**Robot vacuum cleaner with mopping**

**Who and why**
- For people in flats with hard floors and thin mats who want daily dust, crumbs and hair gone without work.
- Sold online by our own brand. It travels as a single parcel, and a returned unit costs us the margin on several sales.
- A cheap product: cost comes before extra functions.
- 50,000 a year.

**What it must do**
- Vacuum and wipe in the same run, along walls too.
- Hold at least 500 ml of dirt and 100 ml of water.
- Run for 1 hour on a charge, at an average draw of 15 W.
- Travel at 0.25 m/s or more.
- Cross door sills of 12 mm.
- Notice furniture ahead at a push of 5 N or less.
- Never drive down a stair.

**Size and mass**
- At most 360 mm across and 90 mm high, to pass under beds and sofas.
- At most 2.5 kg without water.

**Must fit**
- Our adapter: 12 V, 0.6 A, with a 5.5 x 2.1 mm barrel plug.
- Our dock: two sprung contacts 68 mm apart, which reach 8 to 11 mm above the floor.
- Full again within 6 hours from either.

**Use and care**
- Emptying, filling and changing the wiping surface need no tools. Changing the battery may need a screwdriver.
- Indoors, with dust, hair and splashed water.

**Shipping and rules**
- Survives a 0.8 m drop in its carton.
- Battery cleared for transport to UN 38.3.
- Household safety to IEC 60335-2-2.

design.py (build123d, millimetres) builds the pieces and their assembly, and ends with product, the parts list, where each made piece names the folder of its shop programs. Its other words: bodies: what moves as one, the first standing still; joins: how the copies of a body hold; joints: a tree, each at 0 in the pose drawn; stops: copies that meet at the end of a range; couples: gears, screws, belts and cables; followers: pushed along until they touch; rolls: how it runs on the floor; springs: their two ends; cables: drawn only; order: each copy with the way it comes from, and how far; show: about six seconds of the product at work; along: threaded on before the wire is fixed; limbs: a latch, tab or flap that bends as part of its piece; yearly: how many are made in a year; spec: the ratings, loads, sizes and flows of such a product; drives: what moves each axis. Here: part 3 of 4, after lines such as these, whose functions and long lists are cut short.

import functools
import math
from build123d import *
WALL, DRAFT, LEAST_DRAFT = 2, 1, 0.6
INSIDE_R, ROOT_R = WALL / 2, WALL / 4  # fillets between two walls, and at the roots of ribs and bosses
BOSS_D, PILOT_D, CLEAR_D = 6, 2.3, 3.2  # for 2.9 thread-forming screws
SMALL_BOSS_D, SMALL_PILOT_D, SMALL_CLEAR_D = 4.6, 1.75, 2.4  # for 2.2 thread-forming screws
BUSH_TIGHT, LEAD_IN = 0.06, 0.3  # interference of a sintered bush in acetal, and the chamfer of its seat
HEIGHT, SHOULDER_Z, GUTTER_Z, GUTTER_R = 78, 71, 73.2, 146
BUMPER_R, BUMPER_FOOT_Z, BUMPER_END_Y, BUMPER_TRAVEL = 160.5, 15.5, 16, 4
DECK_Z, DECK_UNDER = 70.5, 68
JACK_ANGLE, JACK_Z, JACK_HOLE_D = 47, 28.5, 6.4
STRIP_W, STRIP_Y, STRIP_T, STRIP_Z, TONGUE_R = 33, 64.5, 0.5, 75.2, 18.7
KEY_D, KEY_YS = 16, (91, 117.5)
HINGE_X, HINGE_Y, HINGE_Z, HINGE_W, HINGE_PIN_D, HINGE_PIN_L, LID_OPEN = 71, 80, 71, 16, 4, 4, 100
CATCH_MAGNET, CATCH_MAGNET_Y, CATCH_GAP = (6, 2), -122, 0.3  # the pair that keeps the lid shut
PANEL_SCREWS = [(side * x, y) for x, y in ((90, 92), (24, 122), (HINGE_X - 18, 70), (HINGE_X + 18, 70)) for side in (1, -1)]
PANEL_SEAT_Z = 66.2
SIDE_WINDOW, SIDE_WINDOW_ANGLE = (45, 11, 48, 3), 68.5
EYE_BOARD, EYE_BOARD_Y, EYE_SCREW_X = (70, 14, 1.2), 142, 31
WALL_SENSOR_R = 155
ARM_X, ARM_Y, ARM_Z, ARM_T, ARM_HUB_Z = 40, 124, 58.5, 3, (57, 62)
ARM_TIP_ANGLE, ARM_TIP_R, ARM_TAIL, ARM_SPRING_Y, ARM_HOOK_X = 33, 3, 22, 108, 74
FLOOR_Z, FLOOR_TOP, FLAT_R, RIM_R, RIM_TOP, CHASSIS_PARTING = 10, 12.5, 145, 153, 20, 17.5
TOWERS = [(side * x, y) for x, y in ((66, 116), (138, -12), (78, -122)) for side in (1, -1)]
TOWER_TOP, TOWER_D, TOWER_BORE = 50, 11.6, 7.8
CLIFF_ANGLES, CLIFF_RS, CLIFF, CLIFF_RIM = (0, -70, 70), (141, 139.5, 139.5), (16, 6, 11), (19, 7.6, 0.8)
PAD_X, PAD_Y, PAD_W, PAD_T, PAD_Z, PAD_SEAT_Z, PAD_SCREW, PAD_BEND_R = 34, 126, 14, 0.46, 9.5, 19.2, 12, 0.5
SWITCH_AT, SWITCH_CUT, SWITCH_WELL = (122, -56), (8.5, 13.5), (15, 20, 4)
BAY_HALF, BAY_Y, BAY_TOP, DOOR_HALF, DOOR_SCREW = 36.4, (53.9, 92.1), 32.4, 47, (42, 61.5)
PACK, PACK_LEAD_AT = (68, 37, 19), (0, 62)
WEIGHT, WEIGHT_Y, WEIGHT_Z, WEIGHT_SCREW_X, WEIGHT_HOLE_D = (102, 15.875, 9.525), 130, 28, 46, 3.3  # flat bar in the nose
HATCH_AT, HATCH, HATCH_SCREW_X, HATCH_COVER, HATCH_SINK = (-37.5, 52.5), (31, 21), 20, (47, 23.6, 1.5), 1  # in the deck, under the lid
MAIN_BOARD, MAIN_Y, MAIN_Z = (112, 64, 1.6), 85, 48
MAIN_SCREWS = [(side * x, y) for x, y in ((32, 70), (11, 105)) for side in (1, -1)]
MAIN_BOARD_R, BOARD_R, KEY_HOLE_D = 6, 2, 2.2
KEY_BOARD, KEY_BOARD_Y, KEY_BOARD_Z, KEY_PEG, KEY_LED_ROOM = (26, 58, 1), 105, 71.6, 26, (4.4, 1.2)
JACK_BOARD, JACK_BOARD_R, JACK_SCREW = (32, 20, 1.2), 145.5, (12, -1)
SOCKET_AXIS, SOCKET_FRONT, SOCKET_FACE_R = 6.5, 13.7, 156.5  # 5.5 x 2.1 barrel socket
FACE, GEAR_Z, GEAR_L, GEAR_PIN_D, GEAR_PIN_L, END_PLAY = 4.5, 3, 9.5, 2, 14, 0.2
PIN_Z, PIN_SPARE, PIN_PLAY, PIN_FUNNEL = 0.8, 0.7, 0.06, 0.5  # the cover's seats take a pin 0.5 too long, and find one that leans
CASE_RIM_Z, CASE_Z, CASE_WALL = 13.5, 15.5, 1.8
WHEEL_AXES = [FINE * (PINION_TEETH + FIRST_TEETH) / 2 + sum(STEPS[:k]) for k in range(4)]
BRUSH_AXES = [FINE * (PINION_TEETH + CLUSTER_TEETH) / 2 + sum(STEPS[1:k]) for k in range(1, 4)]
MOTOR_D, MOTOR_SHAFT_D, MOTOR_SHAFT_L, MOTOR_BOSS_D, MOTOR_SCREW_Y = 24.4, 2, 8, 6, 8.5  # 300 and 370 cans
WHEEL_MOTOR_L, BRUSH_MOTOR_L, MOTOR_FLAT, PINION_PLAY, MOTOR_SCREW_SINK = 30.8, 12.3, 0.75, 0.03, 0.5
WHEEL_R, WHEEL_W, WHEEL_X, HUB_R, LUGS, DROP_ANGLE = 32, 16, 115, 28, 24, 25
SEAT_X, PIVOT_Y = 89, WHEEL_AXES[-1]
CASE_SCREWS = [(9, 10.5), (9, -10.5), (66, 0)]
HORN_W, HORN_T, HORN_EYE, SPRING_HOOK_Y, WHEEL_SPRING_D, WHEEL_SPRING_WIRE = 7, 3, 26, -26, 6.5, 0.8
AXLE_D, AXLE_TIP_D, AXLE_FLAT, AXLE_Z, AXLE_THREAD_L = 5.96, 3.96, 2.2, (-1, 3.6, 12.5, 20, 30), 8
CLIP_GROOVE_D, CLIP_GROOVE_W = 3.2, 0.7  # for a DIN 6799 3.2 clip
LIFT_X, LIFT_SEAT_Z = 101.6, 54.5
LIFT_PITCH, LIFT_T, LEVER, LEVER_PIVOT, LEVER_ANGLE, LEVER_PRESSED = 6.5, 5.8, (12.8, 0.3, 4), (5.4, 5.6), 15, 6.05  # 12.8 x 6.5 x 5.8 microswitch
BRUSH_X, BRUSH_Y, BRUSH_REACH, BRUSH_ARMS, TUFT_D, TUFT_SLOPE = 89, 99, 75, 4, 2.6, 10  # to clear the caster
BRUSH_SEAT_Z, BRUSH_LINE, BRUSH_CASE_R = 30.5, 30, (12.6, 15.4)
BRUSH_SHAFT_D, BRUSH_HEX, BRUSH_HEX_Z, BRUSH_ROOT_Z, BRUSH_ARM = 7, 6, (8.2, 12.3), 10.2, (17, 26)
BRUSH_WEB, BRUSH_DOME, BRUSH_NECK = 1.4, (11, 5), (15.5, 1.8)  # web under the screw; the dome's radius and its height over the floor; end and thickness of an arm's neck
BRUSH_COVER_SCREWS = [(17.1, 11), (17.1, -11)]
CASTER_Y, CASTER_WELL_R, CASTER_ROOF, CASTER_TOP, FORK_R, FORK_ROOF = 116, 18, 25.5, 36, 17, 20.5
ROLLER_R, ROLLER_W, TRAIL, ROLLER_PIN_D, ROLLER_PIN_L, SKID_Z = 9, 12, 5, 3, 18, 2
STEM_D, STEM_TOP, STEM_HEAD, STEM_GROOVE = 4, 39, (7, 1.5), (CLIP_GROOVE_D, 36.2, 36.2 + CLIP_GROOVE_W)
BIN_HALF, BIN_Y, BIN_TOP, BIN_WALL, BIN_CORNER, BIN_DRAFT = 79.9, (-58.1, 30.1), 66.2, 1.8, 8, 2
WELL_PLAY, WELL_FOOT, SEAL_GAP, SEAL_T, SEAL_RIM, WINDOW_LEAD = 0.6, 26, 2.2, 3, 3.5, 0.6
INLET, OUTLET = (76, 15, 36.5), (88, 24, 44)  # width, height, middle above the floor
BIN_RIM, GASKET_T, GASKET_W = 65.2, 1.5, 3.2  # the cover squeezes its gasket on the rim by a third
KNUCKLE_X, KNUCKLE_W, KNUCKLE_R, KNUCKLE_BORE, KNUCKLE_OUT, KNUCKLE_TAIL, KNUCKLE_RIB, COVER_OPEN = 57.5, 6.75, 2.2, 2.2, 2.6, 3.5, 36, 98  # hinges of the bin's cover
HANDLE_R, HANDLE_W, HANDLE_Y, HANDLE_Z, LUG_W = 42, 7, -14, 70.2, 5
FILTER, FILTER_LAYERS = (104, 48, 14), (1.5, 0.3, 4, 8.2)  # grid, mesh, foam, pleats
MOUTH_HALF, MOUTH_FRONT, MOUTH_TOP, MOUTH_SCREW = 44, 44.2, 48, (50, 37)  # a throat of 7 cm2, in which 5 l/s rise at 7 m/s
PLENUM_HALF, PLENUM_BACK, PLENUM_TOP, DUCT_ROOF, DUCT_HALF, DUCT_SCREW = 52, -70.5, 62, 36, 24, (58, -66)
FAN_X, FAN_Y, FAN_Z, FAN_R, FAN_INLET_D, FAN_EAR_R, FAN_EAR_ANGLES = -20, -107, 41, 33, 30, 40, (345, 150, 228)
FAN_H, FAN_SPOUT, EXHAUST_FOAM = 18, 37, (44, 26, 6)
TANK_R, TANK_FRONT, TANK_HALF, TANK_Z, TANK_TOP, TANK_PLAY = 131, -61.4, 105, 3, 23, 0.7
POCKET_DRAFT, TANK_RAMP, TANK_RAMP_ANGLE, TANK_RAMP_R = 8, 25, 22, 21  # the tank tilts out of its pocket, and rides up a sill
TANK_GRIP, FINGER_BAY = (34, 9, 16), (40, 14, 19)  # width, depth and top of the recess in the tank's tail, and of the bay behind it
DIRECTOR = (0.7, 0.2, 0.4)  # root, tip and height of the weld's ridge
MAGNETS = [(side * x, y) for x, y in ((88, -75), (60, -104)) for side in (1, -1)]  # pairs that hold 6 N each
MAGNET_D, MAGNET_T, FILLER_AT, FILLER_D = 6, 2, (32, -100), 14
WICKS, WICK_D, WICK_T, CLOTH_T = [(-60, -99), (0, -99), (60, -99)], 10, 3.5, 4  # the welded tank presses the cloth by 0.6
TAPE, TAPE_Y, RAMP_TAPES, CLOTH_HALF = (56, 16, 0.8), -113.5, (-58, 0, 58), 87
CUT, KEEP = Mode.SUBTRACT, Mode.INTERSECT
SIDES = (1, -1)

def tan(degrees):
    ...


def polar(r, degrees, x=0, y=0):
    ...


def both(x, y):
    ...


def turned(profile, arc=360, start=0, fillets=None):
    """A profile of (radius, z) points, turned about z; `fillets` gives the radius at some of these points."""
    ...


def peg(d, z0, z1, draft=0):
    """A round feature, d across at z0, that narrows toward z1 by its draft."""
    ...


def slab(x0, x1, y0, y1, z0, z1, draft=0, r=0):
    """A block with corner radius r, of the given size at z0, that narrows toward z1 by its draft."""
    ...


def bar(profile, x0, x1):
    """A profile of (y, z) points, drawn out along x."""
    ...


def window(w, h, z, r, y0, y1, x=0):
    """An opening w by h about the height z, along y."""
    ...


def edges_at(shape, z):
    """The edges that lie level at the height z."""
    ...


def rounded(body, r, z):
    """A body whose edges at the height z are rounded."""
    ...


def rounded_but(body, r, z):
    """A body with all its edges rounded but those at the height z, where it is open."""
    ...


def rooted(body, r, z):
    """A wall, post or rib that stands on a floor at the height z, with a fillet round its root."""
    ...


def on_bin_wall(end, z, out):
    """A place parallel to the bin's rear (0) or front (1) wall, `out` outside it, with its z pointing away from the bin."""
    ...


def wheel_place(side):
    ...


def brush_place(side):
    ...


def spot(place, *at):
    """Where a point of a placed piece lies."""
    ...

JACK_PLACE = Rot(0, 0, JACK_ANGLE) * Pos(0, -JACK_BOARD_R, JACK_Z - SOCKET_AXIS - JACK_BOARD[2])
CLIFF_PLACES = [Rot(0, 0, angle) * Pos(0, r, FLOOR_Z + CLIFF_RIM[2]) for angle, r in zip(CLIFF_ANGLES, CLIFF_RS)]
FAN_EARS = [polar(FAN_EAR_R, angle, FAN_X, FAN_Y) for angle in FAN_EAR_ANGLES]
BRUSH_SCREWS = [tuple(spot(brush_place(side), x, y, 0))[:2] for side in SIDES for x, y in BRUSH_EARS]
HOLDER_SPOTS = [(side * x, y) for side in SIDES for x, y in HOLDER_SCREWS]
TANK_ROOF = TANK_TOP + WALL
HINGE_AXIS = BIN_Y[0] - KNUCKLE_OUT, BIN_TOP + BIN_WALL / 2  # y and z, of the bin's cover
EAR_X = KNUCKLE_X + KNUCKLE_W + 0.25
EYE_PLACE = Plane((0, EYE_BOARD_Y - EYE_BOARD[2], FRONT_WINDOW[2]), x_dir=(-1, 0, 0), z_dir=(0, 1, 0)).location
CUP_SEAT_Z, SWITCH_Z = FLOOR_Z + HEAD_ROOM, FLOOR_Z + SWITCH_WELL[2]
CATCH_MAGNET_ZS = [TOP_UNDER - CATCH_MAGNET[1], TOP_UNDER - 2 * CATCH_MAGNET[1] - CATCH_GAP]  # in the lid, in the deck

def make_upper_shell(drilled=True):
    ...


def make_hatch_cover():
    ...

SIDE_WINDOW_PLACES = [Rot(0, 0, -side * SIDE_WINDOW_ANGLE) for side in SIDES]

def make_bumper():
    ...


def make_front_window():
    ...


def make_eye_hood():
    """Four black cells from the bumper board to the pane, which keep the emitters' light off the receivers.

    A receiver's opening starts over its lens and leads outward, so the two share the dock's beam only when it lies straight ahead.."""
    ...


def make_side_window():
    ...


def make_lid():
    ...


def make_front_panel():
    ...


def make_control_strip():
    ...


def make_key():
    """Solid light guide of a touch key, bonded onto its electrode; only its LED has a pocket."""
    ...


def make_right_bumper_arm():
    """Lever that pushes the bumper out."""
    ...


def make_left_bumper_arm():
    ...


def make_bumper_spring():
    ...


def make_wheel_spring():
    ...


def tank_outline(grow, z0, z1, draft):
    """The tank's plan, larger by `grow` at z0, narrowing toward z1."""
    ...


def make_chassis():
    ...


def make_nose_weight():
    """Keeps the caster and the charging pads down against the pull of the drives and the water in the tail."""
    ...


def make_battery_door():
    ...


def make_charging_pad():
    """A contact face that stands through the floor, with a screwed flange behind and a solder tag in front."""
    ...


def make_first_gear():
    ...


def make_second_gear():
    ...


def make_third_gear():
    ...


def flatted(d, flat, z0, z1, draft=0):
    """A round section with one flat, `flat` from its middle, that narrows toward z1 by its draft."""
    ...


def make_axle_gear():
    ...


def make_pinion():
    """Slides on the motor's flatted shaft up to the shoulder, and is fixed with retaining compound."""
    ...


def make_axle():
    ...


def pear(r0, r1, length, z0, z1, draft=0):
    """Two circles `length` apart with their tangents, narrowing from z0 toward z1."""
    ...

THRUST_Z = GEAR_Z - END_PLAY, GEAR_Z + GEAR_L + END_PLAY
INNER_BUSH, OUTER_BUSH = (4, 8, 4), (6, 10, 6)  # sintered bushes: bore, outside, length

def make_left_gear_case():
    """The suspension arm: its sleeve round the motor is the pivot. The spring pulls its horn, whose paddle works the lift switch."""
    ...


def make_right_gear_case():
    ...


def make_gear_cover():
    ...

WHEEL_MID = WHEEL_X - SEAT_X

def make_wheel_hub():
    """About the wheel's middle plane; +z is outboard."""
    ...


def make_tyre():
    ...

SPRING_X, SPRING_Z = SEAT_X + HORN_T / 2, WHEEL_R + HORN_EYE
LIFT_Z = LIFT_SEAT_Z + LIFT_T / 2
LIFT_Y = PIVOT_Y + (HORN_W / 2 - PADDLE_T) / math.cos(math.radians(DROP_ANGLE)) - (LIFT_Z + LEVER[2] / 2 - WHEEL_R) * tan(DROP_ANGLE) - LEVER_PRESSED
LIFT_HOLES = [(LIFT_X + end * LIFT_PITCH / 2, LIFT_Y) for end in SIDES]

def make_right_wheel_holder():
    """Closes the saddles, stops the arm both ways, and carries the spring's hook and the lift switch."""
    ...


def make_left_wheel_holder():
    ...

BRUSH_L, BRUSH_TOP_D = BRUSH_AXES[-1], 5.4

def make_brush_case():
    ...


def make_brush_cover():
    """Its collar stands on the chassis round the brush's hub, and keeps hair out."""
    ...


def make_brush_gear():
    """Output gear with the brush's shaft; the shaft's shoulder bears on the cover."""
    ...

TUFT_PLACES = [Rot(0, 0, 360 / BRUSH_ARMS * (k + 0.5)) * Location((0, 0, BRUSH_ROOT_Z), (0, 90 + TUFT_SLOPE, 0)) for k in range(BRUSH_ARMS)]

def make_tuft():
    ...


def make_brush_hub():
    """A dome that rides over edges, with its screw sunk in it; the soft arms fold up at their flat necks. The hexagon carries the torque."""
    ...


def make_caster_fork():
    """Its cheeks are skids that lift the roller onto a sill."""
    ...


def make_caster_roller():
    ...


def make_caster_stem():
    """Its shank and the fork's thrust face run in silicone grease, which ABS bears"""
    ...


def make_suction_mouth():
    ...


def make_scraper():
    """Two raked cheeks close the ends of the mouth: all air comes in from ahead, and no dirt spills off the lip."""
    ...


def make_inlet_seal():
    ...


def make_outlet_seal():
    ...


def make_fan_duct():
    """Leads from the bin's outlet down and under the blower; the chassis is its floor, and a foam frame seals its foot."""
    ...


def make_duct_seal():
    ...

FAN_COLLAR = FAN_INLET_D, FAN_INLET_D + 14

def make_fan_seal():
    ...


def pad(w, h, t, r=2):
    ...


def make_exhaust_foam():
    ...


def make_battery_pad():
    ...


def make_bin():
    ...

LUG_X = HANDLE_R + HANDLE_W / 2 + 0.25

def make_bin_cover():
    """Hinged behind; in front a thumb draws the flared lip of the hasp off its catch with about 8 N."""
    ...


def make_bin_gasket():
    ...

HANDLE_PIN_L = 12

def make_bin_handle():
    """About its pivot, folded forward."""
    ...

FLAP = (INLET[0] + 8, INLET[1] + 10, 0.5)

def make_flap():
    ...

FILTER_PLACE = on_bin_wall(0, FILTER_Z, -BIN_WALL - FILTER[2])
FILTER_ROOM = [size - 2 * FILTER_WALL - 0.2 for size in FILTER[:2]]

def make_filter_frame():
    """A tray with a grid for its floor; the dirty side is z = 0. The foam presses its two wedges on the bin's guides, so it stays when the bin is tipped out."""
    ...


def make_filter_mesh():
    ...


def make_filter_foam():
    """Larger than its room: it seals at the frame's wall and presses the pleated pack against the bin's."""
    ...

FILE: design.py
def make_pleated_filter():
    (w, h), deep, pleats, paper = FILTER_ROOM, FILTER_LAYERS[3], 16, 0.8
    with BuildPart() as pack:
        add(pad(w, h, deep, 1))
        add(pad(w - 3, h - 3, deep, 0), mode=CUT)
        with BuildSketch(Plane.XZ):
            zigzag = [((k / 2 / pleats - 0.5) * (w - 2), 0.2 + k % 2 * (deep - paper - 0.4)) for k in range(2 * pleats + 1)]
            Polygon(*zigzag, *[(x, z + paper) for x, z in zigzag[::-1]], align=None)
        extrude(amount=h / 2 - 1, both=True)
    return pack.part


TANK_RIM, WICK_TOP = TANK_TOP - WALL, TANK_Z + 3
TANK_WALL_TOP = TANK_RIM - DIRECTOR[2]
BEND_Y, BEND_Z = TANK_FRONT - TANK_RAMP - TANK_RAMP_R * tan(TANK_RAMP_ANGLE / 2), TANK_Z + TANK_RAMP_R  # axis of the bend between sole and ramp
RAMP_PLACE = Location((0, BEND_Y, BEND_Z), (TANK_RAMP_ANGLE, 0, 0)) * Pos(0, 0, -TANK_RAMP_R)  # on the ramp's foot, y up the slope


def over_sole(inset):
    """All that lies `inset` and more above the tank's sole and its ramp."""
    r, far = TANK_RAMP_R - inset, spot(RAMP_PLACE, 0, 40, inset)
    with BuildPart() as room:
        with BuildSketch(Plane.YZ):
            with BuildLine():
                bend = ThreePointArc(*[polar(r, k * TANK_RAMP_ANGLE / 2 - 90, BEND_Y, BEND_Z) for k in range(3)])
                Polyline(bend @ 1, (far.Y, far.Z), (far.Y, 40), (-150, 40), (-150, BEND_Z - r), bend @ 0)
            make_face()
        extrude(amount=150, both=True)
    return room.part


def tank_grip():
    """The recess in the tank's tail: a fingertip pulls down on its floor, and the tank peels off with about 10 N."""
    wide, deep, top = TANK_GRIP
    low = TANK_Z + CASE_WALL
    recess = slab(-wide / 2, wide / 2, (low - top) / 2 + 0.2, (top - low) / 2, 0, deep + 2, -DRAFT, 2)
    return Location((0, deep - TANK_R, (low + top) / 2), (90, 0, 0)) * rounded(recess, INSIDE_R, 0)

def make_tank():
    """Water seeps through three metering holes into the wicks. The ridge on its rim melts under the horn, and the top sinks by its height."""
    (root, tip, high), (wide, deep, top) = DIRECTOR, TANK_GRIP
    flank = math.degrees(math.atan((root - tip) / 2 / high))
    with BuildPart() as tank:
        add(tank_outline(0, TANK_WALL_TOP, TANK_Z - 1, DRAFT) & over_sole(0))
        add(tank_outline((root - CASE_WALL) / 2, TANK_WALL_TOP, TANK_RIM, flank) - tank_outline((-root - CASE_WALL) / 2, TANK_WALL_TOP, TANK_RIM, -flank))  # drawn before it melts
        room = tank_outline(-CASE_WALL, TANK_WALL_TOP, TANK_Z, DRAFT) & over_sole(CASE_WALL)
        room -= slab(-wide / 2 - WALL, wide / 2 + WALL, -TANK_R - 5, deep + WALL - TANK_R, TANK_Z, top + WALL, DRAFT, 2)
        add(rounded_but(room, CASE_WALL / 2, TANK_WALL_TOP), mode=CUT)
        add(tank_grip(), mode=CUT)
        with Locations(*WICKS):
            add(rooted(peg(WICK_D + 3.2, TANK_Z + CASE_WALL, WICK_TOP + 1.4), ROOT_R, TANK_Z + CASE_WALL))
            add(peg(WICK_D - 0.4, TANK_Z, WICK_TOP), mode=CUT)
            add(peg(1.2, WICK_TOP, WICK_TOP + 1.4), mode=CUT)
        with Locations(*both(42, -101)):  # baffles
            add(rooted(slab(-0.7, 0.7, -9, 9, TANK_Z + CASE_WALL, TANK_RIM - 5, LEAST_DRAFT), ROOT_R, TANK_Z + CASE_WALL))
    return tank.part


PLUG_SEAT_Z, PLUG_TAB = TANK_TOP - 2.5, (19, 8, 1)  # reach, width and thickness of the plug's tab


def filler_recess(wall, z0, z1):
    """Round the plug, and on past its tab for a fingertip."""
    return Location(FILLER_AT, 180) * pear(FILLER_D / 2 + 5 + wall, 8 + wall, PLUG_TAB[0] + 2, z0, z1, DRAFT)


def make_tank_top():
    with BuildPart() as top:
        add(tank_outline(0, TANK_RIM, TANK_TOP, 0))
        chamfer(edges_at(top.part, TANK_TOP), LEAD_IN)  # clears the fillet of the pocket
        add(tank_outline(-CASE_WALL - 0.15, TANK_RIM, TANK_RIM - 1.8, DRAFT))  # locating tongue of the welded seam
        add(tank_outline(-CASE_WALL - 1.35, TANK_RIM - 1.8, TANK_RIM, DRAFT), mode=CUT)
        with Locations(*MAGNETS):
            add(peg(MAGNET_D + 3.4, TANK_RIM, TANK_TOP - MAGNET_T - 1.5, DRAFT))
            add(peg(MAGNET_D + 0.1, TANK_TOP, TANK_TOP - MAGNET_T), mode=CUT)
        add(filler_recess(WALL, TANK_RIM, PLUG_SEAT_Z - WALL))
        add(filler_recess(0, TANK_TOP, PLUG_SEAT_Z), mode=CUT)
        with Locations(FILLER_AT):
            add(peg(FILLER_D, PLUG_SEAT_Z, PLUG_SEAT_Z - WALL), mode=CUT)
    return top.part


def make_tank_plug():
    """With a tab to pull it by, and a pinhole that lets air in as the water drains."""
    r, (reach, wide, t) = FILLER_D / 2 + 0.25, PLUG_TAB
    with BuildPart() as plug:
        add(turned([(0.65, 2), (r + 2.5, 2), (r + 2.5, 0), (r, 0), (r, -3), (r - 0.8, -4.5), (r - 2, -4.5), (r - 2.1, 0), (0.65, 0)]))
        add(slab(-reach, -3, -wide / 2, wide / 2, 2 - t, 2, r=3))
    return plug.part


def make_wick():
    return peg(WICK_D, 0, WICK_T)


def make_hook_tape():
    return pad(*TAPE)


CLOTH_BEND_R, CLOTH_FLAP = BEND_Z - CLOTH_T, 22.5  # inside the bend, and how far the cloth runs on up the ramp


def cloth_blank(front):
    """The cloth laid flat, with its front edge at that y."""
    with BuildSketch() as outline:
        Circle(TANK_R - 5)
        with Locations((0, BEND_Y - 1)):
            Rectangle(300, 300, align=(Align.CENTER, Align.MIN), mode=CUT)
            Rectangle(2 * CLOTH_HALF, front - BEND_Y + 1, align=(Align.CENTER, Align.MIN))
        Rectangle(2 * CLOTH_HALF, 300, mode=KEEP)
        fillet(outline.vertices().group_by(Axis.Y)[-1], 5)
    return outline.sketch


def make_mop_cloth():
    """Its front runs up the tank's ramp, so that no edge meets a sill."""
    with BuildPart() as flat:
        extrude(cloth_blank(BEND_Y + CLOTH_FLAP), CLOTH_T, dir=(0, 0, 1))
    sole, flap = (split(flat.part, Plane.XZ.offset(-BEND_Y), keep) for keep in (Keep.TOP, Keep.BOTTOM))
    with BuildPart() as cloth:
        add(sole)
        with BuildSketch(Plane.XZ.offset(-BEND_Y)):
            Rectangle(2 * CLOTH_HALF, CLOTH_T, align=(Align.CENTER, Align.MIN))
        revolve(axis=Axis((0, BEND_Y, BEND_Z), (1, 0, 0)), revolution_arc=TANK_RAMP_ANGLE)
        add(RAMP_PLACE * Pos(0, -BEND_Y, -TANK_Z) * flap)
    return cloth.part


# ---- Boards, bare


def board(size, holes, hole_d, r):
    with BuildPart() as plate:
        with BuildSketch():
            RectangleRounded(*size[:2], r)
            with Locations(*holes):
                Circle(hole_d / 2, mode=CUT)
        extrude(amount=size[2])
    return plate.part


MAIN_HOLES = [(x, y - MAIN_Y) for x, y in MAIN_SCREWS]
KEY_HOLES, EYE_HOLES, JACK_HOLES = [(0, KEY_PEG), (0, -KEY_PEG)], both(EYE_SCREW_X, 0), both(*JACK_SCREW)
SOCKET_Y = JACK_BOARD_R - SOCKET_FACE_R + SOCKET_FRONT
BARRIER_AT = (ARM_X - 1, ARM_Y - ARM_TAIL)


def make_main_board():
    return board(MAIN_BOARD, MAIN_HOLES, CLEAR_D, MAIN_BOARD_R)


def make_key_board():
    return board(KEY_BOARD, KEY_HOLES, KEY_HOLE_D, BOARD_R)


def make_bumper_board():
    return board(EYE_BOARD, EYE_HOLES, SMALL_CLEAR_D, BOARD_R)


def make_jack_board():
    return board(JACK_BOARD, JACK_HOLES, SMALL_CLEAR_D, BOARD_R)




def pan_screw(d, length, head, high, pointed):
    """Pan head with a cross recess; the head bears on z = 0."""
    tip = [(0.1 * d, -length), (d / 2, 0.8 * d - length)] if pointed else [(0.38 * d, -length), (d / 2, 0.12 * d - length)]
    with BuildPart() as screw:
        add(turned([(0, -length), *tip, (d / 2, 0), (head / 2, 0), (head / 2, 0.55 * high), (head / 3, high), (0, high)]))
        with Locations(Rot(0, 0, 0), Rot(0, 0, 90)):
            add(bar([(-0.27 * head, high), (0.27 * head, high), (0.08 * head, 0.3 * high), (-0.08 * head, 0.3 * high)], -0.06 * head, 0.06 * head), mode=CUT)
    return screw.part


def make_screw():
    return pan_screw(2.9, 9.5, 5.5, 2.4, True)


def make_long_screw():
    return pan_screw(2.9, 16, 5.5, 2.4, True)


def make_small_screw():
    return pan_screw(2.2, 6.5, 4.2, 1.8, True)


def make_switch_screw():
    return pan_screw(2, 10, 3.8, 1.65, True)


def make_wheel_motor_screw():
    return pan_screw(2.5, 4, 5, 2.1, False)


def make_brush_motor_screw():
    return pan_screw(2, 4, 4, 1.6, False)


def make_wheel_screw():
    return pan_screw(3, 8, 5.6, 2.4, False)


def ring(bore, outside, length, edge=0.3):
    a, b = bore / 2, outside / 2
    return turned([(a, 0), (b - edge, 0), (b, edge), (b, length - edge), (b - edge, length), (a, length)] if edge else [(a, 0), (b, 0), (b, length), (a, length)])


def make_gear_pin():
    return ring(0, GEAR_PIN_D, GEAR_PIN_L, 0.2)


def make_handle_pin():
    return ring(0, 2, HANDLE_PIN_L, 0.2)


def make_roller_pin():
    return ring(0, ROLLER_PIN_D, ROLLER_PIN_L)


def make_inner_bush():
    return ring(*INNER_BUSH)


def make_outer_bush():
    return ring(*OUTER_BUSH)


WASHER_T = 0.8


def make_washer():
    return ring(3.2, 9, WASHER_T, 0)


def make_magnet():
    return ring(0, MAGNET_D, MAGNET_T, 0.15)


def make_catch_magnet():
    return ring(0, *CATCH_MAGNET, 0.15)


def make_clip():
    with BuildPart() as clip:
        add(ring(CLIP_GROOVE_D, 7, 0.6, 0))
        add(slab(0, 4, -1.35, 1.35, 0, 0.6), mode=CUT)
    return clip.part


def motor_can(length, thread):
    with BuildPart() as can:
        r = MOTOR_D / 2
        add(turned([(0, 1.2), (MOTOR_BOSS_D / 2, 1.2), (MOTOR_BOSS_D / 2, 0), (r - 0.7, 0), (r, -0.7), (r, 2.5 - length), (r - 0.5, 2.5 - length), (r - 0.5, -length),
                    (MOTOR_BOSS_D / 2, -length), (MOTOR_BOSS_D / 2, -length - 1.2), (0, -length - 1.2)]))
        add(peg(MOTOR_SHAFT_D + 0.06, 2, -length - 2), mode=CUT)
        add(peg(MOTOR_D - 6, -3.5, 3 - length), mode=CUT)  # room of the armature
        with Locations((0, MOTOR_SCREW_Y), (0, -MOTOR_SCREW_Y)):
            add(peg(thread, 0, -3), mode=CUT)
        with Locations(*both(8, 0)):
            add(slab(-0.2, 0.2, -1.2, 1.2, -length, -length - 2.5))  # terminals
    return can.part


def motor_rotor(length, tail):
    with BuildPart() as rotor:
        add(peg(MOTOR_SHAFT_D, GEAR_Z, -length - tail))
        add(flatted(MOTOR_SHAFT_D, MOTOR_FLAT, GEAR_Z, MOTOR_SHAFT_L))
        add(peg(MOTOR_D - 7, -3.7, 3.2 - length))
    return rotor.part


ENCODER_Z, ENCODER_SOCKET = -WHEEL_MOTOR_L - 2.4, 13


def make_wheel_motor():
    with BuildPart() as motor:
        add(motor_can(WHEEL_MOTOR_L, 2.5))
        add(turned([(3.5, ENCODER_Z), (11.5, ENCODER_Z), (11.5, ENCODER_Z + 1), (3.5, ENCODER_Z + 1)]))  # Hall board
        add(slab(-4.5, 4.5, 8, ENCODER_SOCKET, ENCODER_Z, ENCODER_Z - 3))  # six-way socket
        with PolarLocations(8.5, 2, 225, 180):
            add(slab(-1, 1, -1.5, 1.5, ENCODER_Z, ENCODER_Z - 3))  # Hall sensors
    return motor.part


def make_wheel_rotor():
    with BuildPart() as rotor:
        add(motor_rotor(WHEEL_MOTOR_L, 5.6))
        add(peg(13, ENCODER_Z - 0.6, ENCODER_Z - 3.2))  # magnet disc of the encoder
    return rotor.part


def make_brush_motor():
    return motor_can(BRUSH_MOTOR_L, 2)


def make_brush_rotor():
    return motor_rotor(BRUSH_MOTOR_L, 1)


FAN_CAP_Z, FAN_MOUNT_D, SPOUT_X = 25, 6, (7, FAN_R)


def make_blower():
    """Scroll and stator; the underside is z = 0, with the inlet's collar below it, and the spout points to -y."""
    t, wide = 1.5, sum(SPOUT_X) / 2
    with BuildPart() as blower:
        add(peg(2 * FAN_R, 0, FAN_H))
        add(slab(*SPOUT_X, -FAN_SPOUT, 0, 0, FAN_H))
        add(window(SPOUT_X[1] - SPOUT_X[0] + 8, FAN_H + 4, FAN_H / 2, 1, -FAN_SPOUT, t - FAN_SPOUT, wide))
        add(peg(36, FAN_H, FAN_CAP_Z, 3))
        with BuildSketch():
            with Locations(*[Rot(0, 0, angle) * Pos(FAN_EAR_R, 0) for angle in FAN_EAR_ANGLES]):
                Circle(5)
                Rectangle(9, 10, align=(Align.MAX, Align.CENTER))
                Circle(FAN_MOUNT_D / 2, mode=CUT)
        extrude(amount=WALL)
        add(peg(2 * (FAN_R - t), t, FAN_H - t), mode=CUT)
        add(slab(SPOUT_X[0] + t, SPOUT_X[1] - t - 0.2, -FAN_SPOUT, 0, t, FAN_H - t), mode=CUT)
        add(peg(FAN_COLLAR[1] + 4, 0, -1))
        add(peg(FAN_INLET_D, -1, t), mode=CUT)
        add(peg(27, FAN_H - t, FAN_CAP_Z - 3), mode=CUT)
        add(peg(3.06, FAN_H, FAN_CAP_Z), mode=CUT)
        add(slab(-4, 4, 16, 22, FAN_H, FAN_H + 4.5))  # four-way socket
    return blower.part


def make_impeller():
    low, high, r = 2.2, FAN_H - 3.4, 27
    with BuildPart() as wheel:
        add(turned([(0, 8), (3, 8), (9, high), (r, high), (r, high + 1.2), (13, high + 1.2), (13, FAN_CAP_Z - 3.2), (1.5, FAN_CAP_Z - 3.2), (1.5, FAN_CAP_Z - 0.2), (0, FAN_CAP_Z - 0.2)]))
        with BuildSketch(Plane.XY.offset(low)) as blade:
            with PolarLocations(0, 9):
                SlotArc(Edge.make_three_point_arc(polar(14, 0), polar(20.5, 24), polar(r - 0.6, 52)), 1)
        extrude(amount=high - low)
    return wheel.part


FAN_MOUNT_TOP, FAN_SLEEVE_D, FAN_SLEEVE_T = FAN_Z + WALL + 1.5, 4, 0.5


def make_fan_mount():
    foot, a, b = DUCT_ROOF + WALL, FAN_SLEEVE_D / 2, FAN_MOUNT_D / 2
    return turned([(a, foot), (4.5, foot), (4.5, FAN_Z), (b, FAN_Z), (b, FAN_Z + WALL), (4.5, FAN_Z + WALL), (4.5, FAN_MOUNT_TOP), (a, FAN_MOUNT_TOP)])


def make_fan_sleeve():
    """The screw clamps the duct through this, and not through the rubber."""
    foot, top, a, b = DUCT_ROOF + WALL, FAN_MOUNT_TOP + FAN_SLEEVE_T, 1.5, FAN_SLEEVE_D / 2
    return turned([(a, foot), (b, foot), (b, FAN_MOUNT_TOP), (4, FAN_MOUNT_TOP), (4, top), (a, top)])


def make_battery():
    with BuildPart() as pack:
        with BuildSketch(Plane.YZ):
            with Locations((0, PACK[2] / 2)):
                RectangleRounded(*PACK[1:], 6)
        extrude(amount=PACK[0] / 2, both=True)
    return pack.part


def make_cliff_sensor():
    """Snaps into the floor from below; its two lenses look down."""
    w, d, high = CLIFF
    t = FLOOR_TOP - FLOOR_Z - CLIFF_RIM[2]
    with BuildPart() as sensor:
        add(slab(-w / 2, w / 2, -d / 2, d / 2, 0, high))
        add(slab(-CLIFF_RIM[0] / 2, CLIFF_RIM[0] / 2, -CLIFF_RIM[1] / 2, CLIFF_RIM[1] / 2, -CLIFF_RIM[2], 0, r=1))
        with BuildSketch(Plane.XZ):
            Polygon((w / 2, t + 0.05), (w / 2 + 0.55, t + 0.05), (w / 2, t + 4), align=None)
            mirror(about=Plane.YZ)
        extrude(amount=1.5, both=True)
        with Locations(*both(3.5, 0)):
            add(peg(4, -CLIFF_RIM[2], 2), mode=CUT)
    return sensor.part


def make_wall_sensor():
    return window(16, 7, SIDE_WINDOW[2], 1, WALL_SENSOR_R - 5, WALL_SENSOR_R)


def make_light_barrier():
    with BuildPart() as fork:
        add(slab(-2, 2, -4.5, 4.5, 0, 6.5))
        add(slab(-2, 2, -1.6, 1.6, 1.6, 6.5), mode=CUT)
    return fork.part


def make_lift_switch():
    """The lever lies on +y; the origin lies between the mounting holes, in the middle plane."""
    with BuildPart() as case:
        add(slab(-6.4, 6.4, -1.5, 4.95, -LIFT_T / 2, LIFT_T / 2))
        with Locations(*both(LIFT_PITCH / 2, 0)):
            add(peg(2.1, -LIFT_T / 2, LIFT_T / 2), mode=CUT)
        with Locations(LEVER_PIVOT):
            for end in SIDES:
                add(slab(-1, 1, -1, 0.9, end * (LEVER[2] / 2 + 0.1), end * LIFT_T / 2))
            add(peg(0.9, -LIFT_T / 2, LIFT_T / 2), mode=CUT)
        with Locations((-5.08, 0), (0, 0), (5.08, 0)):
            add(slab(-0.25, 0.25, -5, -1.5, -0.6, 0.6))
    return case.part


def make_lift_lever():
    length, t, wide = LEVER
    with BuildPart() as lever:
        with Locations(Location(LEVER_PIVOT, -LEVER_ANGLE)):
            add(slab(-length, 0, -t / 2, t / 2, -wide / 2, wide / 2))
            add(peg(0.8, -LIFT_T / 2, LIFT_T / 2))
    return lever.part


def make_main_switch():
    """Rocker switch 15 x 10.5 for a 13.5 x 8.5 cut-out; its rim seats on z = 0."""
    t = WALL
    with BuildPart() as housing:
        add(slab(-7.5, 7.5, -5.25, 5.25, 0, 1.5, r=1))
        add(slab(-6.6, 6.6, -4.1, 4.1, -10.5, 0))
        with BuildSketch(Plane.XZ):
            Polygon((6.6, -t - 0.05), (7.3, -t - 0.05), (6.6, -7), align=None)
            mirror(about=Plane.YZ)
        extrude(amount=1.9, both=True)
        add(slab(-5.6, 5.6, -3.4, 3.4, -4, 1.5), mode=CUT)
        with Locations(Location((0, 0, 0.75), (90, 0, 0))):
            Cylinder(0.65, 7.7, mode=CUT)
        with Locations((0, 0), (5, 0)):
            add(slab(-0.4, 0.4, -1.4, 1.4, -16.5, -10.5))
    return housing.part


def make_rocker():
    r = 5.4
    with BuildPart() as rocker:
        with BuildSketch(Plane.XZ):
            Circle(r)
            Polygon((0, 1), (r, 1 + r * tan(11)), (r, -2), (-r, -2), (-r, 1 + r * tan(11)), align=None, mode=KEEP)
        extrude(amount=3.25, both=True)
        Cylinder(0.6, 7.6, rotation=(90, 0, 0))
    return rocker.part


def make_socket():
    """Barrel socket 5.5 x 2.1; the board's top is z = 0, and the plug enters from -y."""
    with BuildPart() as socket:
        add(slab(-4.5, 4.5, -SOCKET_FRONT, 3.5 - SOCKET_FRONT, 0, 11))
        add(slab(-4.5, 4.5, -SOCKET_FRONT, 0.8, 0, SOCKET_AXIS))
        with Locations(Location((0, -SOCKET_FRONT, SOCKET_AXIS), (-90, 0, 0))):
            add(peg(8.1, 0, SOCKET_FRONT + 0.8))
            add(turned([(0, 1), (0.6, 1), (1, 1.5), (1, 9.5), (JACK_HOLE_D / 2, 9.5), (JACK_HOLE_D / 2, 0), (0, 0)]), mode=CUT)
    return socket.part


# ---- Places

OVER = Rot(180, 0, 0)
WHEELS, BRUSHES = [wheel_place(side) for side in SIDES], [brush_place(side) for side in SIDES]
WHEEL_MOTORS = [place * Rot(0, 0, 90 + side * 90) for place, side in zip(WHEELS, SIDES)]
LIFT_PLACES = [Plane((side * LIFT_X, LIFT_Y, LIFT_Z), x_dir=(side, 0, 0), z_dir=(0, 0, side)).location for side in SIDES]
FAN_PLACE, CASTER_PLACE = Pos(FAN_X, FAN_Y, FAN_Z), Pos(0, CASTER_Y)
SWITCH_PLACE = Pos(*SWITCH_AT, SWITCH_Z) * Rot(0, 0, 90) * OVER
MAIN_TOP = MAIN_Z + MAIN_BOARD[2]
FLAP_PLACE, FLAP_ROOT = on_bin_wall(1, INLET[2] + 1.5, -BIN_WALL - FLAP[2]), FLAP[1] / 2 - 5


def upright(place, x):
    """A cluster gear with its wheel on the motor's side."""
    return place * Pos(x, 0, GEAR_Z)


def inverted(place, x):
    return place * Pos(x, 0, GEAR_Z + GEAR_L) * OVER


# Plugs of the main board
PLUG_X = 50
PLUGS = {f"{hand} {what}": (side * PLUG_X, y) for hand, side in zip(("right", "left"), SIDES) for what, y in (("wheel", 63), ("brush", 76), ("lift", 86), ("cliff", 100.5))}
PLUGS |= {"front cliff": (15, 113), "pads": (0, 113), "bumper": (-35.5, 61), "keys": (-35.5, 56), "switch": (18.7, 58), "blower": (40, 58), "jack": (PLUG_X, 93), "pack": PACK_LEAD_AT}
KEY_PLUG_Y, WALL_PLUG_X, JACK_PLUG_AT = 104, 19, (-10, 6)
TAPE_PLACES = [*[RAMP_PLACE * Pos(x, CLOTH_FLAP / 2, -TAPE[2]) for x in RAMP_TAPES], Pos(0, TAPE_Y, TANK_Z - TAPE[2])]
HATCH_PLACE = Pos(*HATCH_AT, DECK_Z - HATCH_SINK)

if __name__ == "__main__":
    screw, long_screw, small_screw = make_screw(), make_long_screw(), make_small_screw()
    key, side_window, wall_sensor, cliff_sensor, light_barrier = make_key(), make_side_window(), make_wall_sensor(), make_cliff_sensor(), make_light_barrier()
    washer, bumper_spring, wheel_spring, charging_pad, magnet = make_washer(), make_bumper_spring(), make_wheel_spring(), make_charging_pad(), make_magnet()
    gear_cover, wheel_motor, wheel_rotor, wheel_motor_screw, wheel_screw = make_gear_cover(), make_wheel_motor(), make_wheel_rotor(), make_wheel_motor_screw(), make_wheel_screw()
    pinion, first_gear, second_gear, third_gear, axle_gear, gear_pin = make_pinion(), make_first_gear(), make_second_gear(), make_third_gear(), make_axle_gear(), make_gear_pin()
    axle, inner_bush, outer_bush, wheel_hub, tyre = make_axle(), make_inner_bush(), make_outer_bush(), make_wheel_hub(), make_tyre()
    lift_switch, lift_lever, fan_mount, handle_pin, wick, hook_tape = make_lift_switch(), make_lift_lever(), make_fan_mount(), make_handle_pin(), make_wick(), make_hook_tape()
    brush_case, brush_cover, brush_motor, brush_rotor, brush_motor_screw = make_brush_case(), make_brush_cover(), make_brush_motor(), make_brush_rotor(), make_brush_motor_screw()
    brush_gear, brush_hub, tuft = make_brush_gear(), make_brush_hub(), make_tuft()
    clip, switch_screw, catch_magnet, fan_sleeve = make_clip(), make_switch_screw(), make_catch_magnet(), make_fan_sleeve()
    assembly = Compound(children=[
        Location() * make_chassis(),  # Chassis-1
        Location() * make_upper_shell(),  # Upper shell-1
        Location() * make_front_panel(),  # Front panel-1
        Location() * make_lid(),  # Lid-1
        *[Pos(0, CATCH_MAGNET_Y, z) * catch_magnet for z in CATCH_MAGNET_ZS],  # Lid magnet
        Pos(0, 0, STRIP_Z) * make_control_strip(),  # Control strip-1
        *[Pos(0, y) * key for y in KEY_YS],  # Key
        Pos(0, KEY_BOARD_Y, KEY_BOARD_Z) * make_key_board(),  # Key board-1
        HATCH_PLACE * make_hatch_cover(),  # Hatch cover-1
        *[HATCH_PLACE * Pos(x, y, HATCH_COVER[2]) * small_screw for x, y in both(HATCH_SCREW_X, 0)],  # Hatch screw
        *[Pos(x, y, PANEL_SEAT_Z - WALL) * OVER * screw for x, y in PANEL_SCREWS],  # Panel screw
        *[Pos(x, y, TOWER_TOP - WALL) * OVER * screw for x, y in TOWERS],  # Shell screw
        Location() * make_bumper(),  # Bumper-1
        Location() * make_front_window(),  # Front window-1
        *[place * side_window for place in SIDE_WINDOW_PLACES],  # Side window
        *[place * wall_sensor for place in SIDE_WINDOW_PLACES],  # Wall sensor
        EYE_PLACE * make_eye_hood(),  # Eye hood-1
        EYE_PLACE * make_bumper_board(),  # Bumper board-1
        *[EYE_PLACE * Pos(x, y) * OVER * small_screw for x, y in EYE_HOLES],  # Bumper board screw
        Pos(ARM_X, ARM_Y) * make_right_bumper_arm(),  # Right bumper arm-1
        Pos(-ARM_X, ARM_Y) * make_left_bumper_arm(),  # Left bumper arm-1
        *[Pos(x, y, ARM_HUB_Z[0] - WASHER_T) * washer for x, y in both(ARM_X, ARM_Y)],  # Arm washer
        *[Pos(x, y, ARM_HUB_Z[0] - WASHER_T) * OVER * screw for x, y in both(ARM_X, ARM_Y)],  # Arm screw
        *[Location((side * ARM_HOOK_X, ARM_SPRING_Y, ARM_Z + ARM_T / 2), (0, -side * 90, 0)) * bumper_spring for side in SIDES],  # Bumper spring
        WHEELS[0] * make_right_gear_case(),  # Right gear case-1
        WHEELS[1] * make_left_gear_case(),  # Left gear case-1
        *[place * gear_cover for place in WHEELS],  # Gear cover
        *[place * Pos(x, y, CASE_Z) * small_screw for place in WHEELS for x, y in CASE_SCREWS],  # Gear cover screw
        *[place * wheel_motor for place in WHEEL_MOTORS],  # Wheel motor
        *[place * wheel_rotor for place in WHEELS],  # Wheel motor rotor
        *[place * Pos(0, end * MOTOR_SCREW_Y, WALL - MOTOR_SCREW_SINK) * wheel_motor_screw for place in WHEELS for end in SIDES],  # Wheel motor screw
        *[upright(place, 0) * pinion for place in WHEELS + BRUSHES],  # Pinion
        *[upright(place, WHEEL_AXES[0]) * first_gear for place in WHEELS],  # First gear
        *[inverted(place, WHEEL_AXES[1]) * second_gear for place in WHEELS],  # Second gear
        *[upright(place, BRUSH_AXES[0]) * second_gear for place in BRUSHES],  # Second gear
        *[upright(place, WHEEL_AXES[2]) * third_gear for place in WHEELS],  # Third gear
        *[inverted(place, BRUSH_AXES[1]) * third_gear for place in BRUSHES],  # Third gear
        *[place * Pos(x, 0, PIN_Z) * gear_pin for place in WHEELS for x in WHEEL_AXES[:-1]],  # Gear pin
        *[place * Pos(x, 0, PIN_Z) * gear_pin for place in BRUSHES for x in BRUSH_AXES[:-1]],  # Gear pin
        *[place * Pos(PIVOT_Y, 0) * axle_gear for place in WHEELS],  # Axle gear
        *[place * Pos(PIVOT_Y, 0) * axle for place in WHEELS],  # Axle
        *[place * Pos(PIVOT_Y, 0, AXLE_Z[1] - CLIP_GROOVE_W + 0.05) * clip for place in WHEELS],  # Axle clip
        *[place * Pos(PIVOT_Y, 0, THRUST_Z[0] - 0.1 - INNER_BUSH[2]) * inner_bush for place in WHEELS],  # Inner bush
        *[place * Pos(PIVOT_Y, 0, THRUST_Z[1]) * outer_bush for place in WHEELS],  # Outer bush
        *[place * Pos(PIVOT_Y, 0, WHEEL_MID) * wheel_hub for place in WHEELS],  # Wheel hub
        *[place * Pos(PIVOT_Y, 0, WHEEL_MID) * tyre for place in WHEELS],  # Tyre
        *[place * Pos(PIVOT_Y, 0, AXLE_Z[4] + 1.6) * wheel_screw for place in WHEELS],  # Wheel screw
        Location() * make_right_wheel_holder(),  # Right wheel holder-1
        Location() * make_left_wheel_holder(),  # Left wheel holder-1
        *[Pos(x, y, WHEEL_R + WALL) * screw for x, y in HOLDER_SPOTS],  # Holder screw
        *[Location((side * SPRING_X, SPRING_HOOK_Y, SPRING_Z), (-90, 0, 0)) * wheel_spring for side in SIDES],  # Wheel spring
        *[place * lift_switch for place in LIFT_PLACES],  # Lift switch
        *[place * lift_lever for place in LIFT_PLACES],  # Lift switch lever
        *[Pos(side * x, y, LIFT_SEAT_Z + LIFT_T) * switch_screw for side in SIDES for x, y in LIFT_HOLES],  # Lift switch screw
        *[place * brush_case for place in BRUSHES],  # Brush case
        *[place * brush_cover for place in BRUSHES],  # Brush cover
        *[place * Pos(x, y, CASE_Z) * small_screw for place in BRUSHES for x, y in BRUSH_COVER_SCREWS],  # Brush cover screw
        *[place * brush_motor for place in BRUSHES],  # Brush motor
        *[place * brush_rotor for place in BRUSHES],  # Brush motor rotor
        *[place * Pos(0, end * MOTOR_SCREW_Y, WALL) * brush_motor_screw for place in BRUSHES for end in SIDES],  # Brush motor screw
        *[place * Pos(BRUSH_L, 0) * brush_gear for place in BRUSHES],  # Brush gear
        *[Pos(x, y, BRUSH_SEAT_Z) * screw for x, y in BRUSH_SCREWS],  # Brush case screw
        *[Location((x, y), 90) * brush_hub for x, y in both(BRUSH_X, BRUSH_Y)],  # Brush hub
        *[Location((x, y), 90) * place * tuft for x, y in both(BRUSH_X, BRUSH_Y) for place in TUFT_PLACES],  # Tuft
        *[Pos(x, y, BRUSH_HEX_Z[0] - BRUSH_WEB) * OVER * small_screw for x, y in both(BRUSH_X, BRUSH_Y)],  # Brush screw
        CASTER_PLACE * make_caster_fork(),  # Caster fork-1
        CASTER_PLACE * make_caster_stem(),  # Caster stem-1
        CASTER_PLACE * Pos(0, 0, STEM_GROOVE[1] + 0.05) * clip,  # Caster clip-1
        CASTER_PLACE * Location((0, -TRAIL, ROLLER_R), (0, 90, 0)) * make_caster_roller(),  # Caster roller-1
        CASTER_PLACE * Location((-ROLLER_PIN_L / 2, -TRAIL, ROLLER_R), (0, 90, 0)) * make_roller_pin(),  # Roller pin-1
        Pos(0, WEIGHT_Y, WEIGHT_Z) * make_nose_weight(),  # Nose weight-1
        *[Pos(x, y, WEIGHT_Z + WEIGHT[2]) * long_screw for x, y in both(WEIGHT_SCREW_X, WEIGHT_Y)],  # Weight screw
        Location() * make_suction_mouth(),  # Suction mouth-1
        Location() * make_scraper(),  # Scraper-1
        *[Pos(x, y, CUP_SEAT_Z) * OVER * screw for x, y in both(*MOUTH_SCREW)],  # Mouth screw

        on_bin_wall(1, INLET[2], SEAL_GAP - SEAL_T) * make_inlet_seal(),  # Inlet seal-1
        on_bin_wall(0, OUTLET[2], SEAL_GAP - SEAL_T) * make_outlet_seal(),  # Outlet seal-1
        Pos(0, 0, TANK_ROOF) * make_duct_seal(),  # Duct seal-1
        Location() * make_fan_duct(),  # Fan duct-1
        *[Pos(x, y, DUCT_ROOF + WALL) * screw for x, y in both(*DUCT_SCREW)],  # Duct screw
        Pos(FAN_X, FAN_Y, DUCT_ROOF + WALL) * make_fan_seal(),  # Fan seal-1
        FAN_PLACE * make_blower(),  # Blower-1
        FAN_PLACE * make_impeller(),  # Blower impeller-1
        *[Pos(x, y) * fan_mount for x, y in FAN_EARS],  # Fan mount
        *[Pos(x, y) * fan_sleeve for x, y in FAN_EARS],  # Fan sleeve
        *[Pos(x, y, FAN_MOUNT_TOP + FAN_SLEEVE_T) * long_screw for x, y in FAN_EARS],  # Fan screw
        FAN_PLACE * Location((sum(SPOUT_X) / 2, -FAN_SPOUT, FAN_H / 2), (90, 0, 0)) * make_exhaust_foam(),  # Exhaust foam-1
        Location() * make_bin(),  # Bin-1
        Location() * make_bin_cover(),  # Bin cover-1
        Pos(0, 0, BIN_TOP - GASKET_T) * make_bin_gasket(),  # Bin gasket-1
        *[Location((side * (EAR_X + LUG_W), *HINGE_AXIS), (0, -side * 90, 0)) * handle_pin for side in SIDES],  # Bin hinge pin
        Pos(0, HANDLE_Y, HANDLE_Z) * make_bin_handle(),  # Bin handle-1
        *[Location((side * (LUG_X + LUG_W), HANDLE_Y, HANDLE_Z), (0, -side * 90, 0)) * handle_pin for side in SIDES],  # Handle pin
        FLAP_PLACE * make_flap(),  # Flap-1
        FILTER_PLACE * make_filter_frame(),  # Filter frame-1
        FILTER_PLACE * Pos(0, 0, sum(FILTER_LAYERS[:1])) * make_filter_mesh(),  # Filter mesh-1
        FILTER_PLACE * Pos(0, 0, sum(FILTER_LAYERS[:2])) * make_filter_foam(),  # Filter foam-1
        FILTER_PLACE * Pos(0, 0, sum(FILTER_LAYERS[:3])) * make_pleated_filter(),  # Pleated filter-1
        Pos(0, sum(BAY_Y) / 2, FLOOR_Z + WALL) * make_battery(),  # Battery-1
        Pos(0, sum(BAY_Y) / 2 + 4, FLOOR_Z + WALL + PACK[2]) * make_battery_pad(),  # Battery pad-1
        Location() * make_battery_door(),  # Battery door-1
        *[Pos(x, y, CUP_SEAT_Z) * OVER * screw for x, y in both(*DOOR_SCREW)],  # Door screw
        Pos(0, MAIN_Y, MAIN_Z) * make_main_board(),  # Main board-1
        *[Pos(x, y, MAIN_TOP) * screw for x, y in MAIN_SCREWS],  # Main board screw
        *[Pos(x, y, MAIN_TOP) * light_barrier for x, y in both(*BARRIER_AT)],  # Light barrier
        JACK_PLACE * make_jack_board(),  # Jack board-1
        JACK_PLACE * Pos(0, SOCKET_Y, JACK_BOARD[2]) * make_socket(),  # Charging socket-1
        *[JACK_PLACE * Pos(x, y, JACK_BOARD[2]) * small_screw for x, y in JACK_HOLES],  # Jack board screw
        *[Pos(x, y) * charging_pad for x, y in both(PAD_X, PAD_Y)],  # Charging pad
        *[Pos(x, y, PAD_SEAT_Z + PAD_T) * small_screw for x, y in both(PAD_X, PAD_Y - PAD_SCREW)],  # Pad screw
        *[place * cliff_sensor for place in CLIFF_PLACES],  # Cliff sensor
        SWITCH_PLACE * make_main_switch(),  # Main switch-1
        SWITCH_PLACE * Location((0, 0, 0.75), (0, -11, 0)) * make_rocker(),  # Main switch rocker-1
        Location() * make_tank(),  # Tank-1
        Location() * make_tank_top(),  # Tank top-1
        Pos(*FILLER_AT, PLUG_SEAT_Z) * make_tank_plug(),  # Tank plug-1
        *[Pos(x, y, z) * magnet for z in (TANK_TOP, TANK_TOP - MAGNET_T) for x, y in MAGNETS],  # Magnet
        *[Pos(x, y, WICK_TOP - WICK_T) * wick for x, y in WICKS],  # Wick
        *[place * hook_tape for place in TAPE_PLACES],  # Hook tape
        Location() * make_mop_cloth(),  # Mop cloth-1
    ])


# ---- Product

X, Y, UP, DOWN, BACK = [1, 0, 0], [0, 1, 0], [0, 0, 1], [0, 0, -1], [0, -1, 0]
HANDS = [("right", 1, 1), ("left", -1, 2)]  # name, side, number of the copies


def copies(name, count, lot=1):
    """The names of `count` copies; `lot` picks the first, second ... such run."""
    return [f"{name}-{(lot - 1) * count + k + 1}" for k in range(count)]


def made(name, material, finish, **more):
    return {name: {"folder": name.lower().replace(" ", "_"), "material": material, "finish": finish, **more}}


def unit(name, material, finish, grams, **more):
    return {"bought": name, "material": material, "finish": finish, "grams": grams, **more}


def tapped(d, pitch):
    return [{"male": False, "d": d, "pitch": pitch, "from": [0, end * MOTOR_SCREW_Y, 0], "to": [0, end * MOTOR_SCREW_Y, -3]} for end in SIDES]


BLACK, GLOSS, WHITE = "#1c1c1e plastic", "#0e0e10 plastic", "white plastic"
WHEEL_MOTOR = "brushed DC motor 370, 7.4 V 3 W, 6000 rpm, with flatted shaft and Hall encoder"
BRUSH_MOTOR = "flat brushed DC motor RF-300, 7.4 V 1 W, 5000 rpm, with flatted shaft"
BLOWER = "brushless DC motor 7.4 V 12 W, 15000 rpm, with driver, impeller and scroll (suction fan)"
LIFT_SWITCH = "microswitch with hinge lever and solder tags, 12.8 x 6.5 x 5.8, 30 V 0.1 A"
MAIN_SWITCH = "snap-in rocker switch KCD11, 15 x 10.5, one pole, 12 V 6 A"
LOCKED = " with thread-locking patch"
PATCHED = " with nylon patch"  # dry polyamide to DIN 267-28, for screws that pass through ABS
pieces = {}
for names, material, finish in (
        (["Chassis", "Upper shell", "Bumper", "Battery door", "Suction mouth", "Fan duct", "Right wheel holder", "Left wheel holder", "Hatch cover", "Eye hood"], "ABS", BLACK),
        (["Lid", "Front panel"], "ABS", GLOSS),
        (["Right gear case", "Left gear case", "Gear cover"], "acetal (POM)", "dark grey plastic"),  # bears the pressed bushes, their oil and the grease
        (["Wheel hub"], "ABS", "dark grey plastic"),
        (["First gear", "Third gear", "Caster roller"], "acetal (POM)", WHITE),
        (["Right bumper arm", "Left bumper arm"], "acetal (POM)", BLACK),  # carbon black, so that the flags stop infrared light
        (["Second gear", "Axle gear", "Brush gear"], "PA6", WHITE),
        (["Caster fork", "Brush case", "Brush cover"], "acetal (POM)", BLACK),
        (["Front window", "Side window"], "PC", "#0a0508 plastic"),
        (["Control strip"], "PC", "#8a8c90 plastic"),
        (["Key"], "PC", "#2848e0 plastic"),
        (["Bin", "Bin cover"], "ABS", "clear"),
        (["Tank", "Tank top"], "ABS", "#2a3038 plastic"),
        (["Bin handle"], "acetal (POM)", "grey plastic"),
        (["Filter frame"], "PP", "grey plastic"),
        (["Brush hub"], "TPU", "black rubber"),
        (["Tyre"], "TPE", "dark grey rubber"),
        (["Scraper", "Flap"], "rubber EPDM", "black rubber"),
        (["Tank plug"], "silicone", "grey rubber"),
        (["Inlet seal", "Outlet seal", "Duct seal", "Fan seal", "Exhaust foam", "Filter foam", "Battery pad", "Bin gasket"], "foam", "black foam"),
        (["Wick"], "felt", "white felt"),
        (["Mop cloth"], "fabric", "grey fabric"),
        (["Pinion"], "brass C360", "brass"),
        (["Caster stem"], "cold-heading steel C10C", "nickel"),
        (["Nose weight"], "mild steel S235", "zinc steel"),
        (["Charging pad"], "brass C260", "nickel"),
        (["Wheel spring", "Bumper spring"], "stainless steel 304", "stainless steel"),
        (["Main board", "Key board", "Bumper board", "Jack board"], "FR4", "green plastic")):
    for name in names:
        pieces |= made(name, material, finish)
pieces |= made("Axle", "stainless steel 303", "stainless steel", threads=[{"male": False, "d": 3, "pitch": 0.5, "from": [0, 0, AXLE_Z[4]], "to": [0, 0, AXLE_Z[4] - AXLE_THREAD_L]}])
for names, standard in (
        (["Panel screw", "Shell screw", "Arm screw", "Holder screw", "Brush case screw", "Mouth screw", "Duct screw", "Door screw", "Main board screw"], "TAPPING 2.9x9.5"),
        (["Bumper board screw", "Gear cover screw", "Brush screw", "Jack board screw", "Pad screw", "Hatch screw", "Brush cover screw"], "TAPPING 2.2x6.5"),
        (["Fan screw", "Weight screw"], "TAPPING 2.9x16"), (["Lift switch screw"], "TAPPING 2x10"),
        (["Wheel motor screw"], "ISO7045 M2.5x4" + LOCKED), (["Brush motor screw"], "ISO7045 M2x4" + LOCKED), (["Wheel screw"], "ISO7045 M3x8" + PATCHED),
        (["Gear pin"], "ISO2338 2x14"), (["Caster clip", "Axle clip"], "DIN6799 3.2"), (["Magnet", "Lid magnet"], "MAGNET 6x2")):
    pieces |= {name: {"bought": standard} for name in names}
pieces |= {
    "Arm washer": unit("large or penny washer ISO7093 M3, 9 x 0.8, zinc steel", "steel", "zinc steel", 0.35),
    **dict.fromkeys(["Handle pin", "Bin hinge pin"], unit("grooved pin ISO 8745 2 x 12, grooves over half its length", "steel", "zinc steel", 0.3)),
    "Roller pin": unit("knurled pin 3 x 18, knurled at one end", "steel", "zinc steel", 1),
    "Inner bush": unit("sintered bronze bush 4 x 8 x 4", "sintered bronze", "bronze", 1),
    "Outer bush": unit("sintered bronze bush 6 x 10 x 6", "sintered bronze", "bronze", 2),
    "Wheel motor": unit(WHEEL_MOTOR, "steel", "zinc steel", 40, threads=tapped(2.5, 0.45)),
    "Wheel motor rotor": unit(WHEEL_MOTOR, "steel", "steel", 16),
    "Brush motor": unit(BRUSH_MOTOR, "steel", "zinc steel", 17, threads=tapped(2, 0.4)),
    "Brush motor rotor": unit(BRUSH_MOTOR, "steel", "steel", 5),
    "Blower": unit(BLOWER, "pbt", "black plastic", 75),
    "Blower impeller": unit(BLOWER, "pbt", "grey plastic", 30),
    "Fan mount": unit("rubber grommet 4 x 6 x 9, anti-vibration", "rubber", "black rubber", 0.4),
    "Fan sleeve": unit("flanged spacer sleeve 3 x 4 x 7 for a grommet", "brass", "brass", 0.5),
    "Battery": unit("lithium-ion battery pack 7.4 V 2600 mAh, 2 x 18650, with protection circuit and thermistor", "plastic", "blue plastic", 105),
    "Cliff sensor": unit("infrared reflective cliff sensor module 3.3 V 0.03 W, snap-in", "plastic", "black plastic", 1.5),
    "Wall sensor": unit("infrared reflective wall sensor module 3.3 V 0.03 W", "plastic", "black plastic", 1),
    "Light barrier": unit("slotted photo interrupter 3 mm, for boards", "plastic", "black plastic", 0.3),
    "Lift switch": unit(LIFT_SWITCH, "pbt", "black plastic", 0.5),
    "Lift switch lever": unit(LIFT_SWITCH, "stainless steel", "stainless steel", 0.1),
    "Main switch": unit(MAIN_SWITCH, "pa66", "black plastic", 1.4),
    "Main switch rocker": unit(MAIN_SWITCH, "pa66", "black plastic", 0.5),
    "Charging socket": unit("DC barrel socket 5.5 x 2.1, for boards, 24 V 2.5 A", "pbt", "black plastic", 1.7),
    "Tuft": unit("nylon bristle tuft 2.6 x 58", "nylon", "dark grey plastic", 0.25, flexible=True),
    "Filter mesh": unit("nylon filter mesh 100 x 44", "fabric", "white fabric", 0.5),
    "Pleated filter": unit("pleated HEPA filter 101 x 45 x 8, with foam edge", "paper", "white paper", 6),
    "Hook tape": unit("self-adhesive hook tape 16 mm", "nylon", "black fabric", 0.5),
}


def hinge(name, on, moves, at, axis, **more):
    return {"name": name, "type": "hinge", "on": on, "moves": moves, "at": list(at), "axis": axis, **more}


def put(names, way=None, travel=None, **more):
    step = {"put": [names] if isinstance(names, str) else names, **more}
    return step | ({"from": list(way), "travel": travel} if way else {})


bodies = {
    "frame": ["Chassis-1"],
    "lid": ["Lid-1", "Lid magnet-1"],
    "bumper": ["Bumper-1", "Front window-1", "Eye hood-1", "Bumper board-1", *copies("Side window", 2), *copies("Wall sensor", 2), *copies("Bumper board screw", 2)],
    "caster": ["Caster fork-1", "Caster stem-1", "Caster clip-1", "Roller pin-1"],
    "roller": ["Caster roller-1"],
    "impeller": ["Blower impeller-1"],
    "bin": ["Bin-1", "Flap-1", "Filter frame-1", "Filter mesh-1", "Filter foam-1", "Pleated filter-1", *copies("Bin hinge pin", 2)],
    "bin cover": ["Bin cover-1", "Bin gasket-1", *copies("Handle pin", 2)],
    "handle": ["Bin handle-1"],
    "rocker": ["Main switch rocker-1"],
}
BIN_LIFT, HASP_OPEN = 70, 8
joints = [
    hinge("lid", "frame", "lid", (0, HINGE_Y, HINGE_Z), [-1, 0, 0], range=[0, LID_OPEN], holds_by="hand"),  # two magnets keep it shut, its weight keeps it open
    {"name": "bumper", "type": "slide", "on": "frame", "moves": "bumper", "at": [0, BUMPER_R, GUTTER_Z], "axis": BACK, "range": [0, BUMPER_TRAVEL]},  # hit at one side, it also yaws in its slots
    hinge("caster swivel", "frame", "caster", (0, CASTER_Y, CASTER_ROOF), UP),
    hinge("caster roller", "caster", "roller", (0, CASTER_Y - TRAIL, ROLLER_R), [-1, 0, 0]),
    hinge("blower", "frame", "impeller", (FAN_X, FAN_Y, FAN_Z), DOWN),
    {"name": "bin", "type": "slide", "on": "frame", "moves": "bin", "at": [0, HANDLE_Y, BIN_TOP], "axis": UP, "range": [0, BIN_LIFT], "comes_out": True, "holds_by": "hand", "after": {"lid": LID_OPEN}},
    hinge("bin cover", "bin", "bin cover", (0, *HINGE_AXIS), X, range=[0, COVER_OPEN], holds_by=["Bin cover-1", "Bin-1"], after={"lid": LID_OPEN, "bin": BIN_LIFT, "hasp": HASP_OPEN}),
    hinge("handle", "bin cover", "handle", (0, HANDLE_Y, HANDLE_Z), X, range=[0, 180], holds_by="hand", after={"lid": LID_OPEN}),
    hinge("main switch", "frame", "rocker", spot(SWITCH_PLACE, 0, 0, 0.75), X, range=[0, 22], holds_by=["Main switch rocker-1", "Main switch-1"]),
]
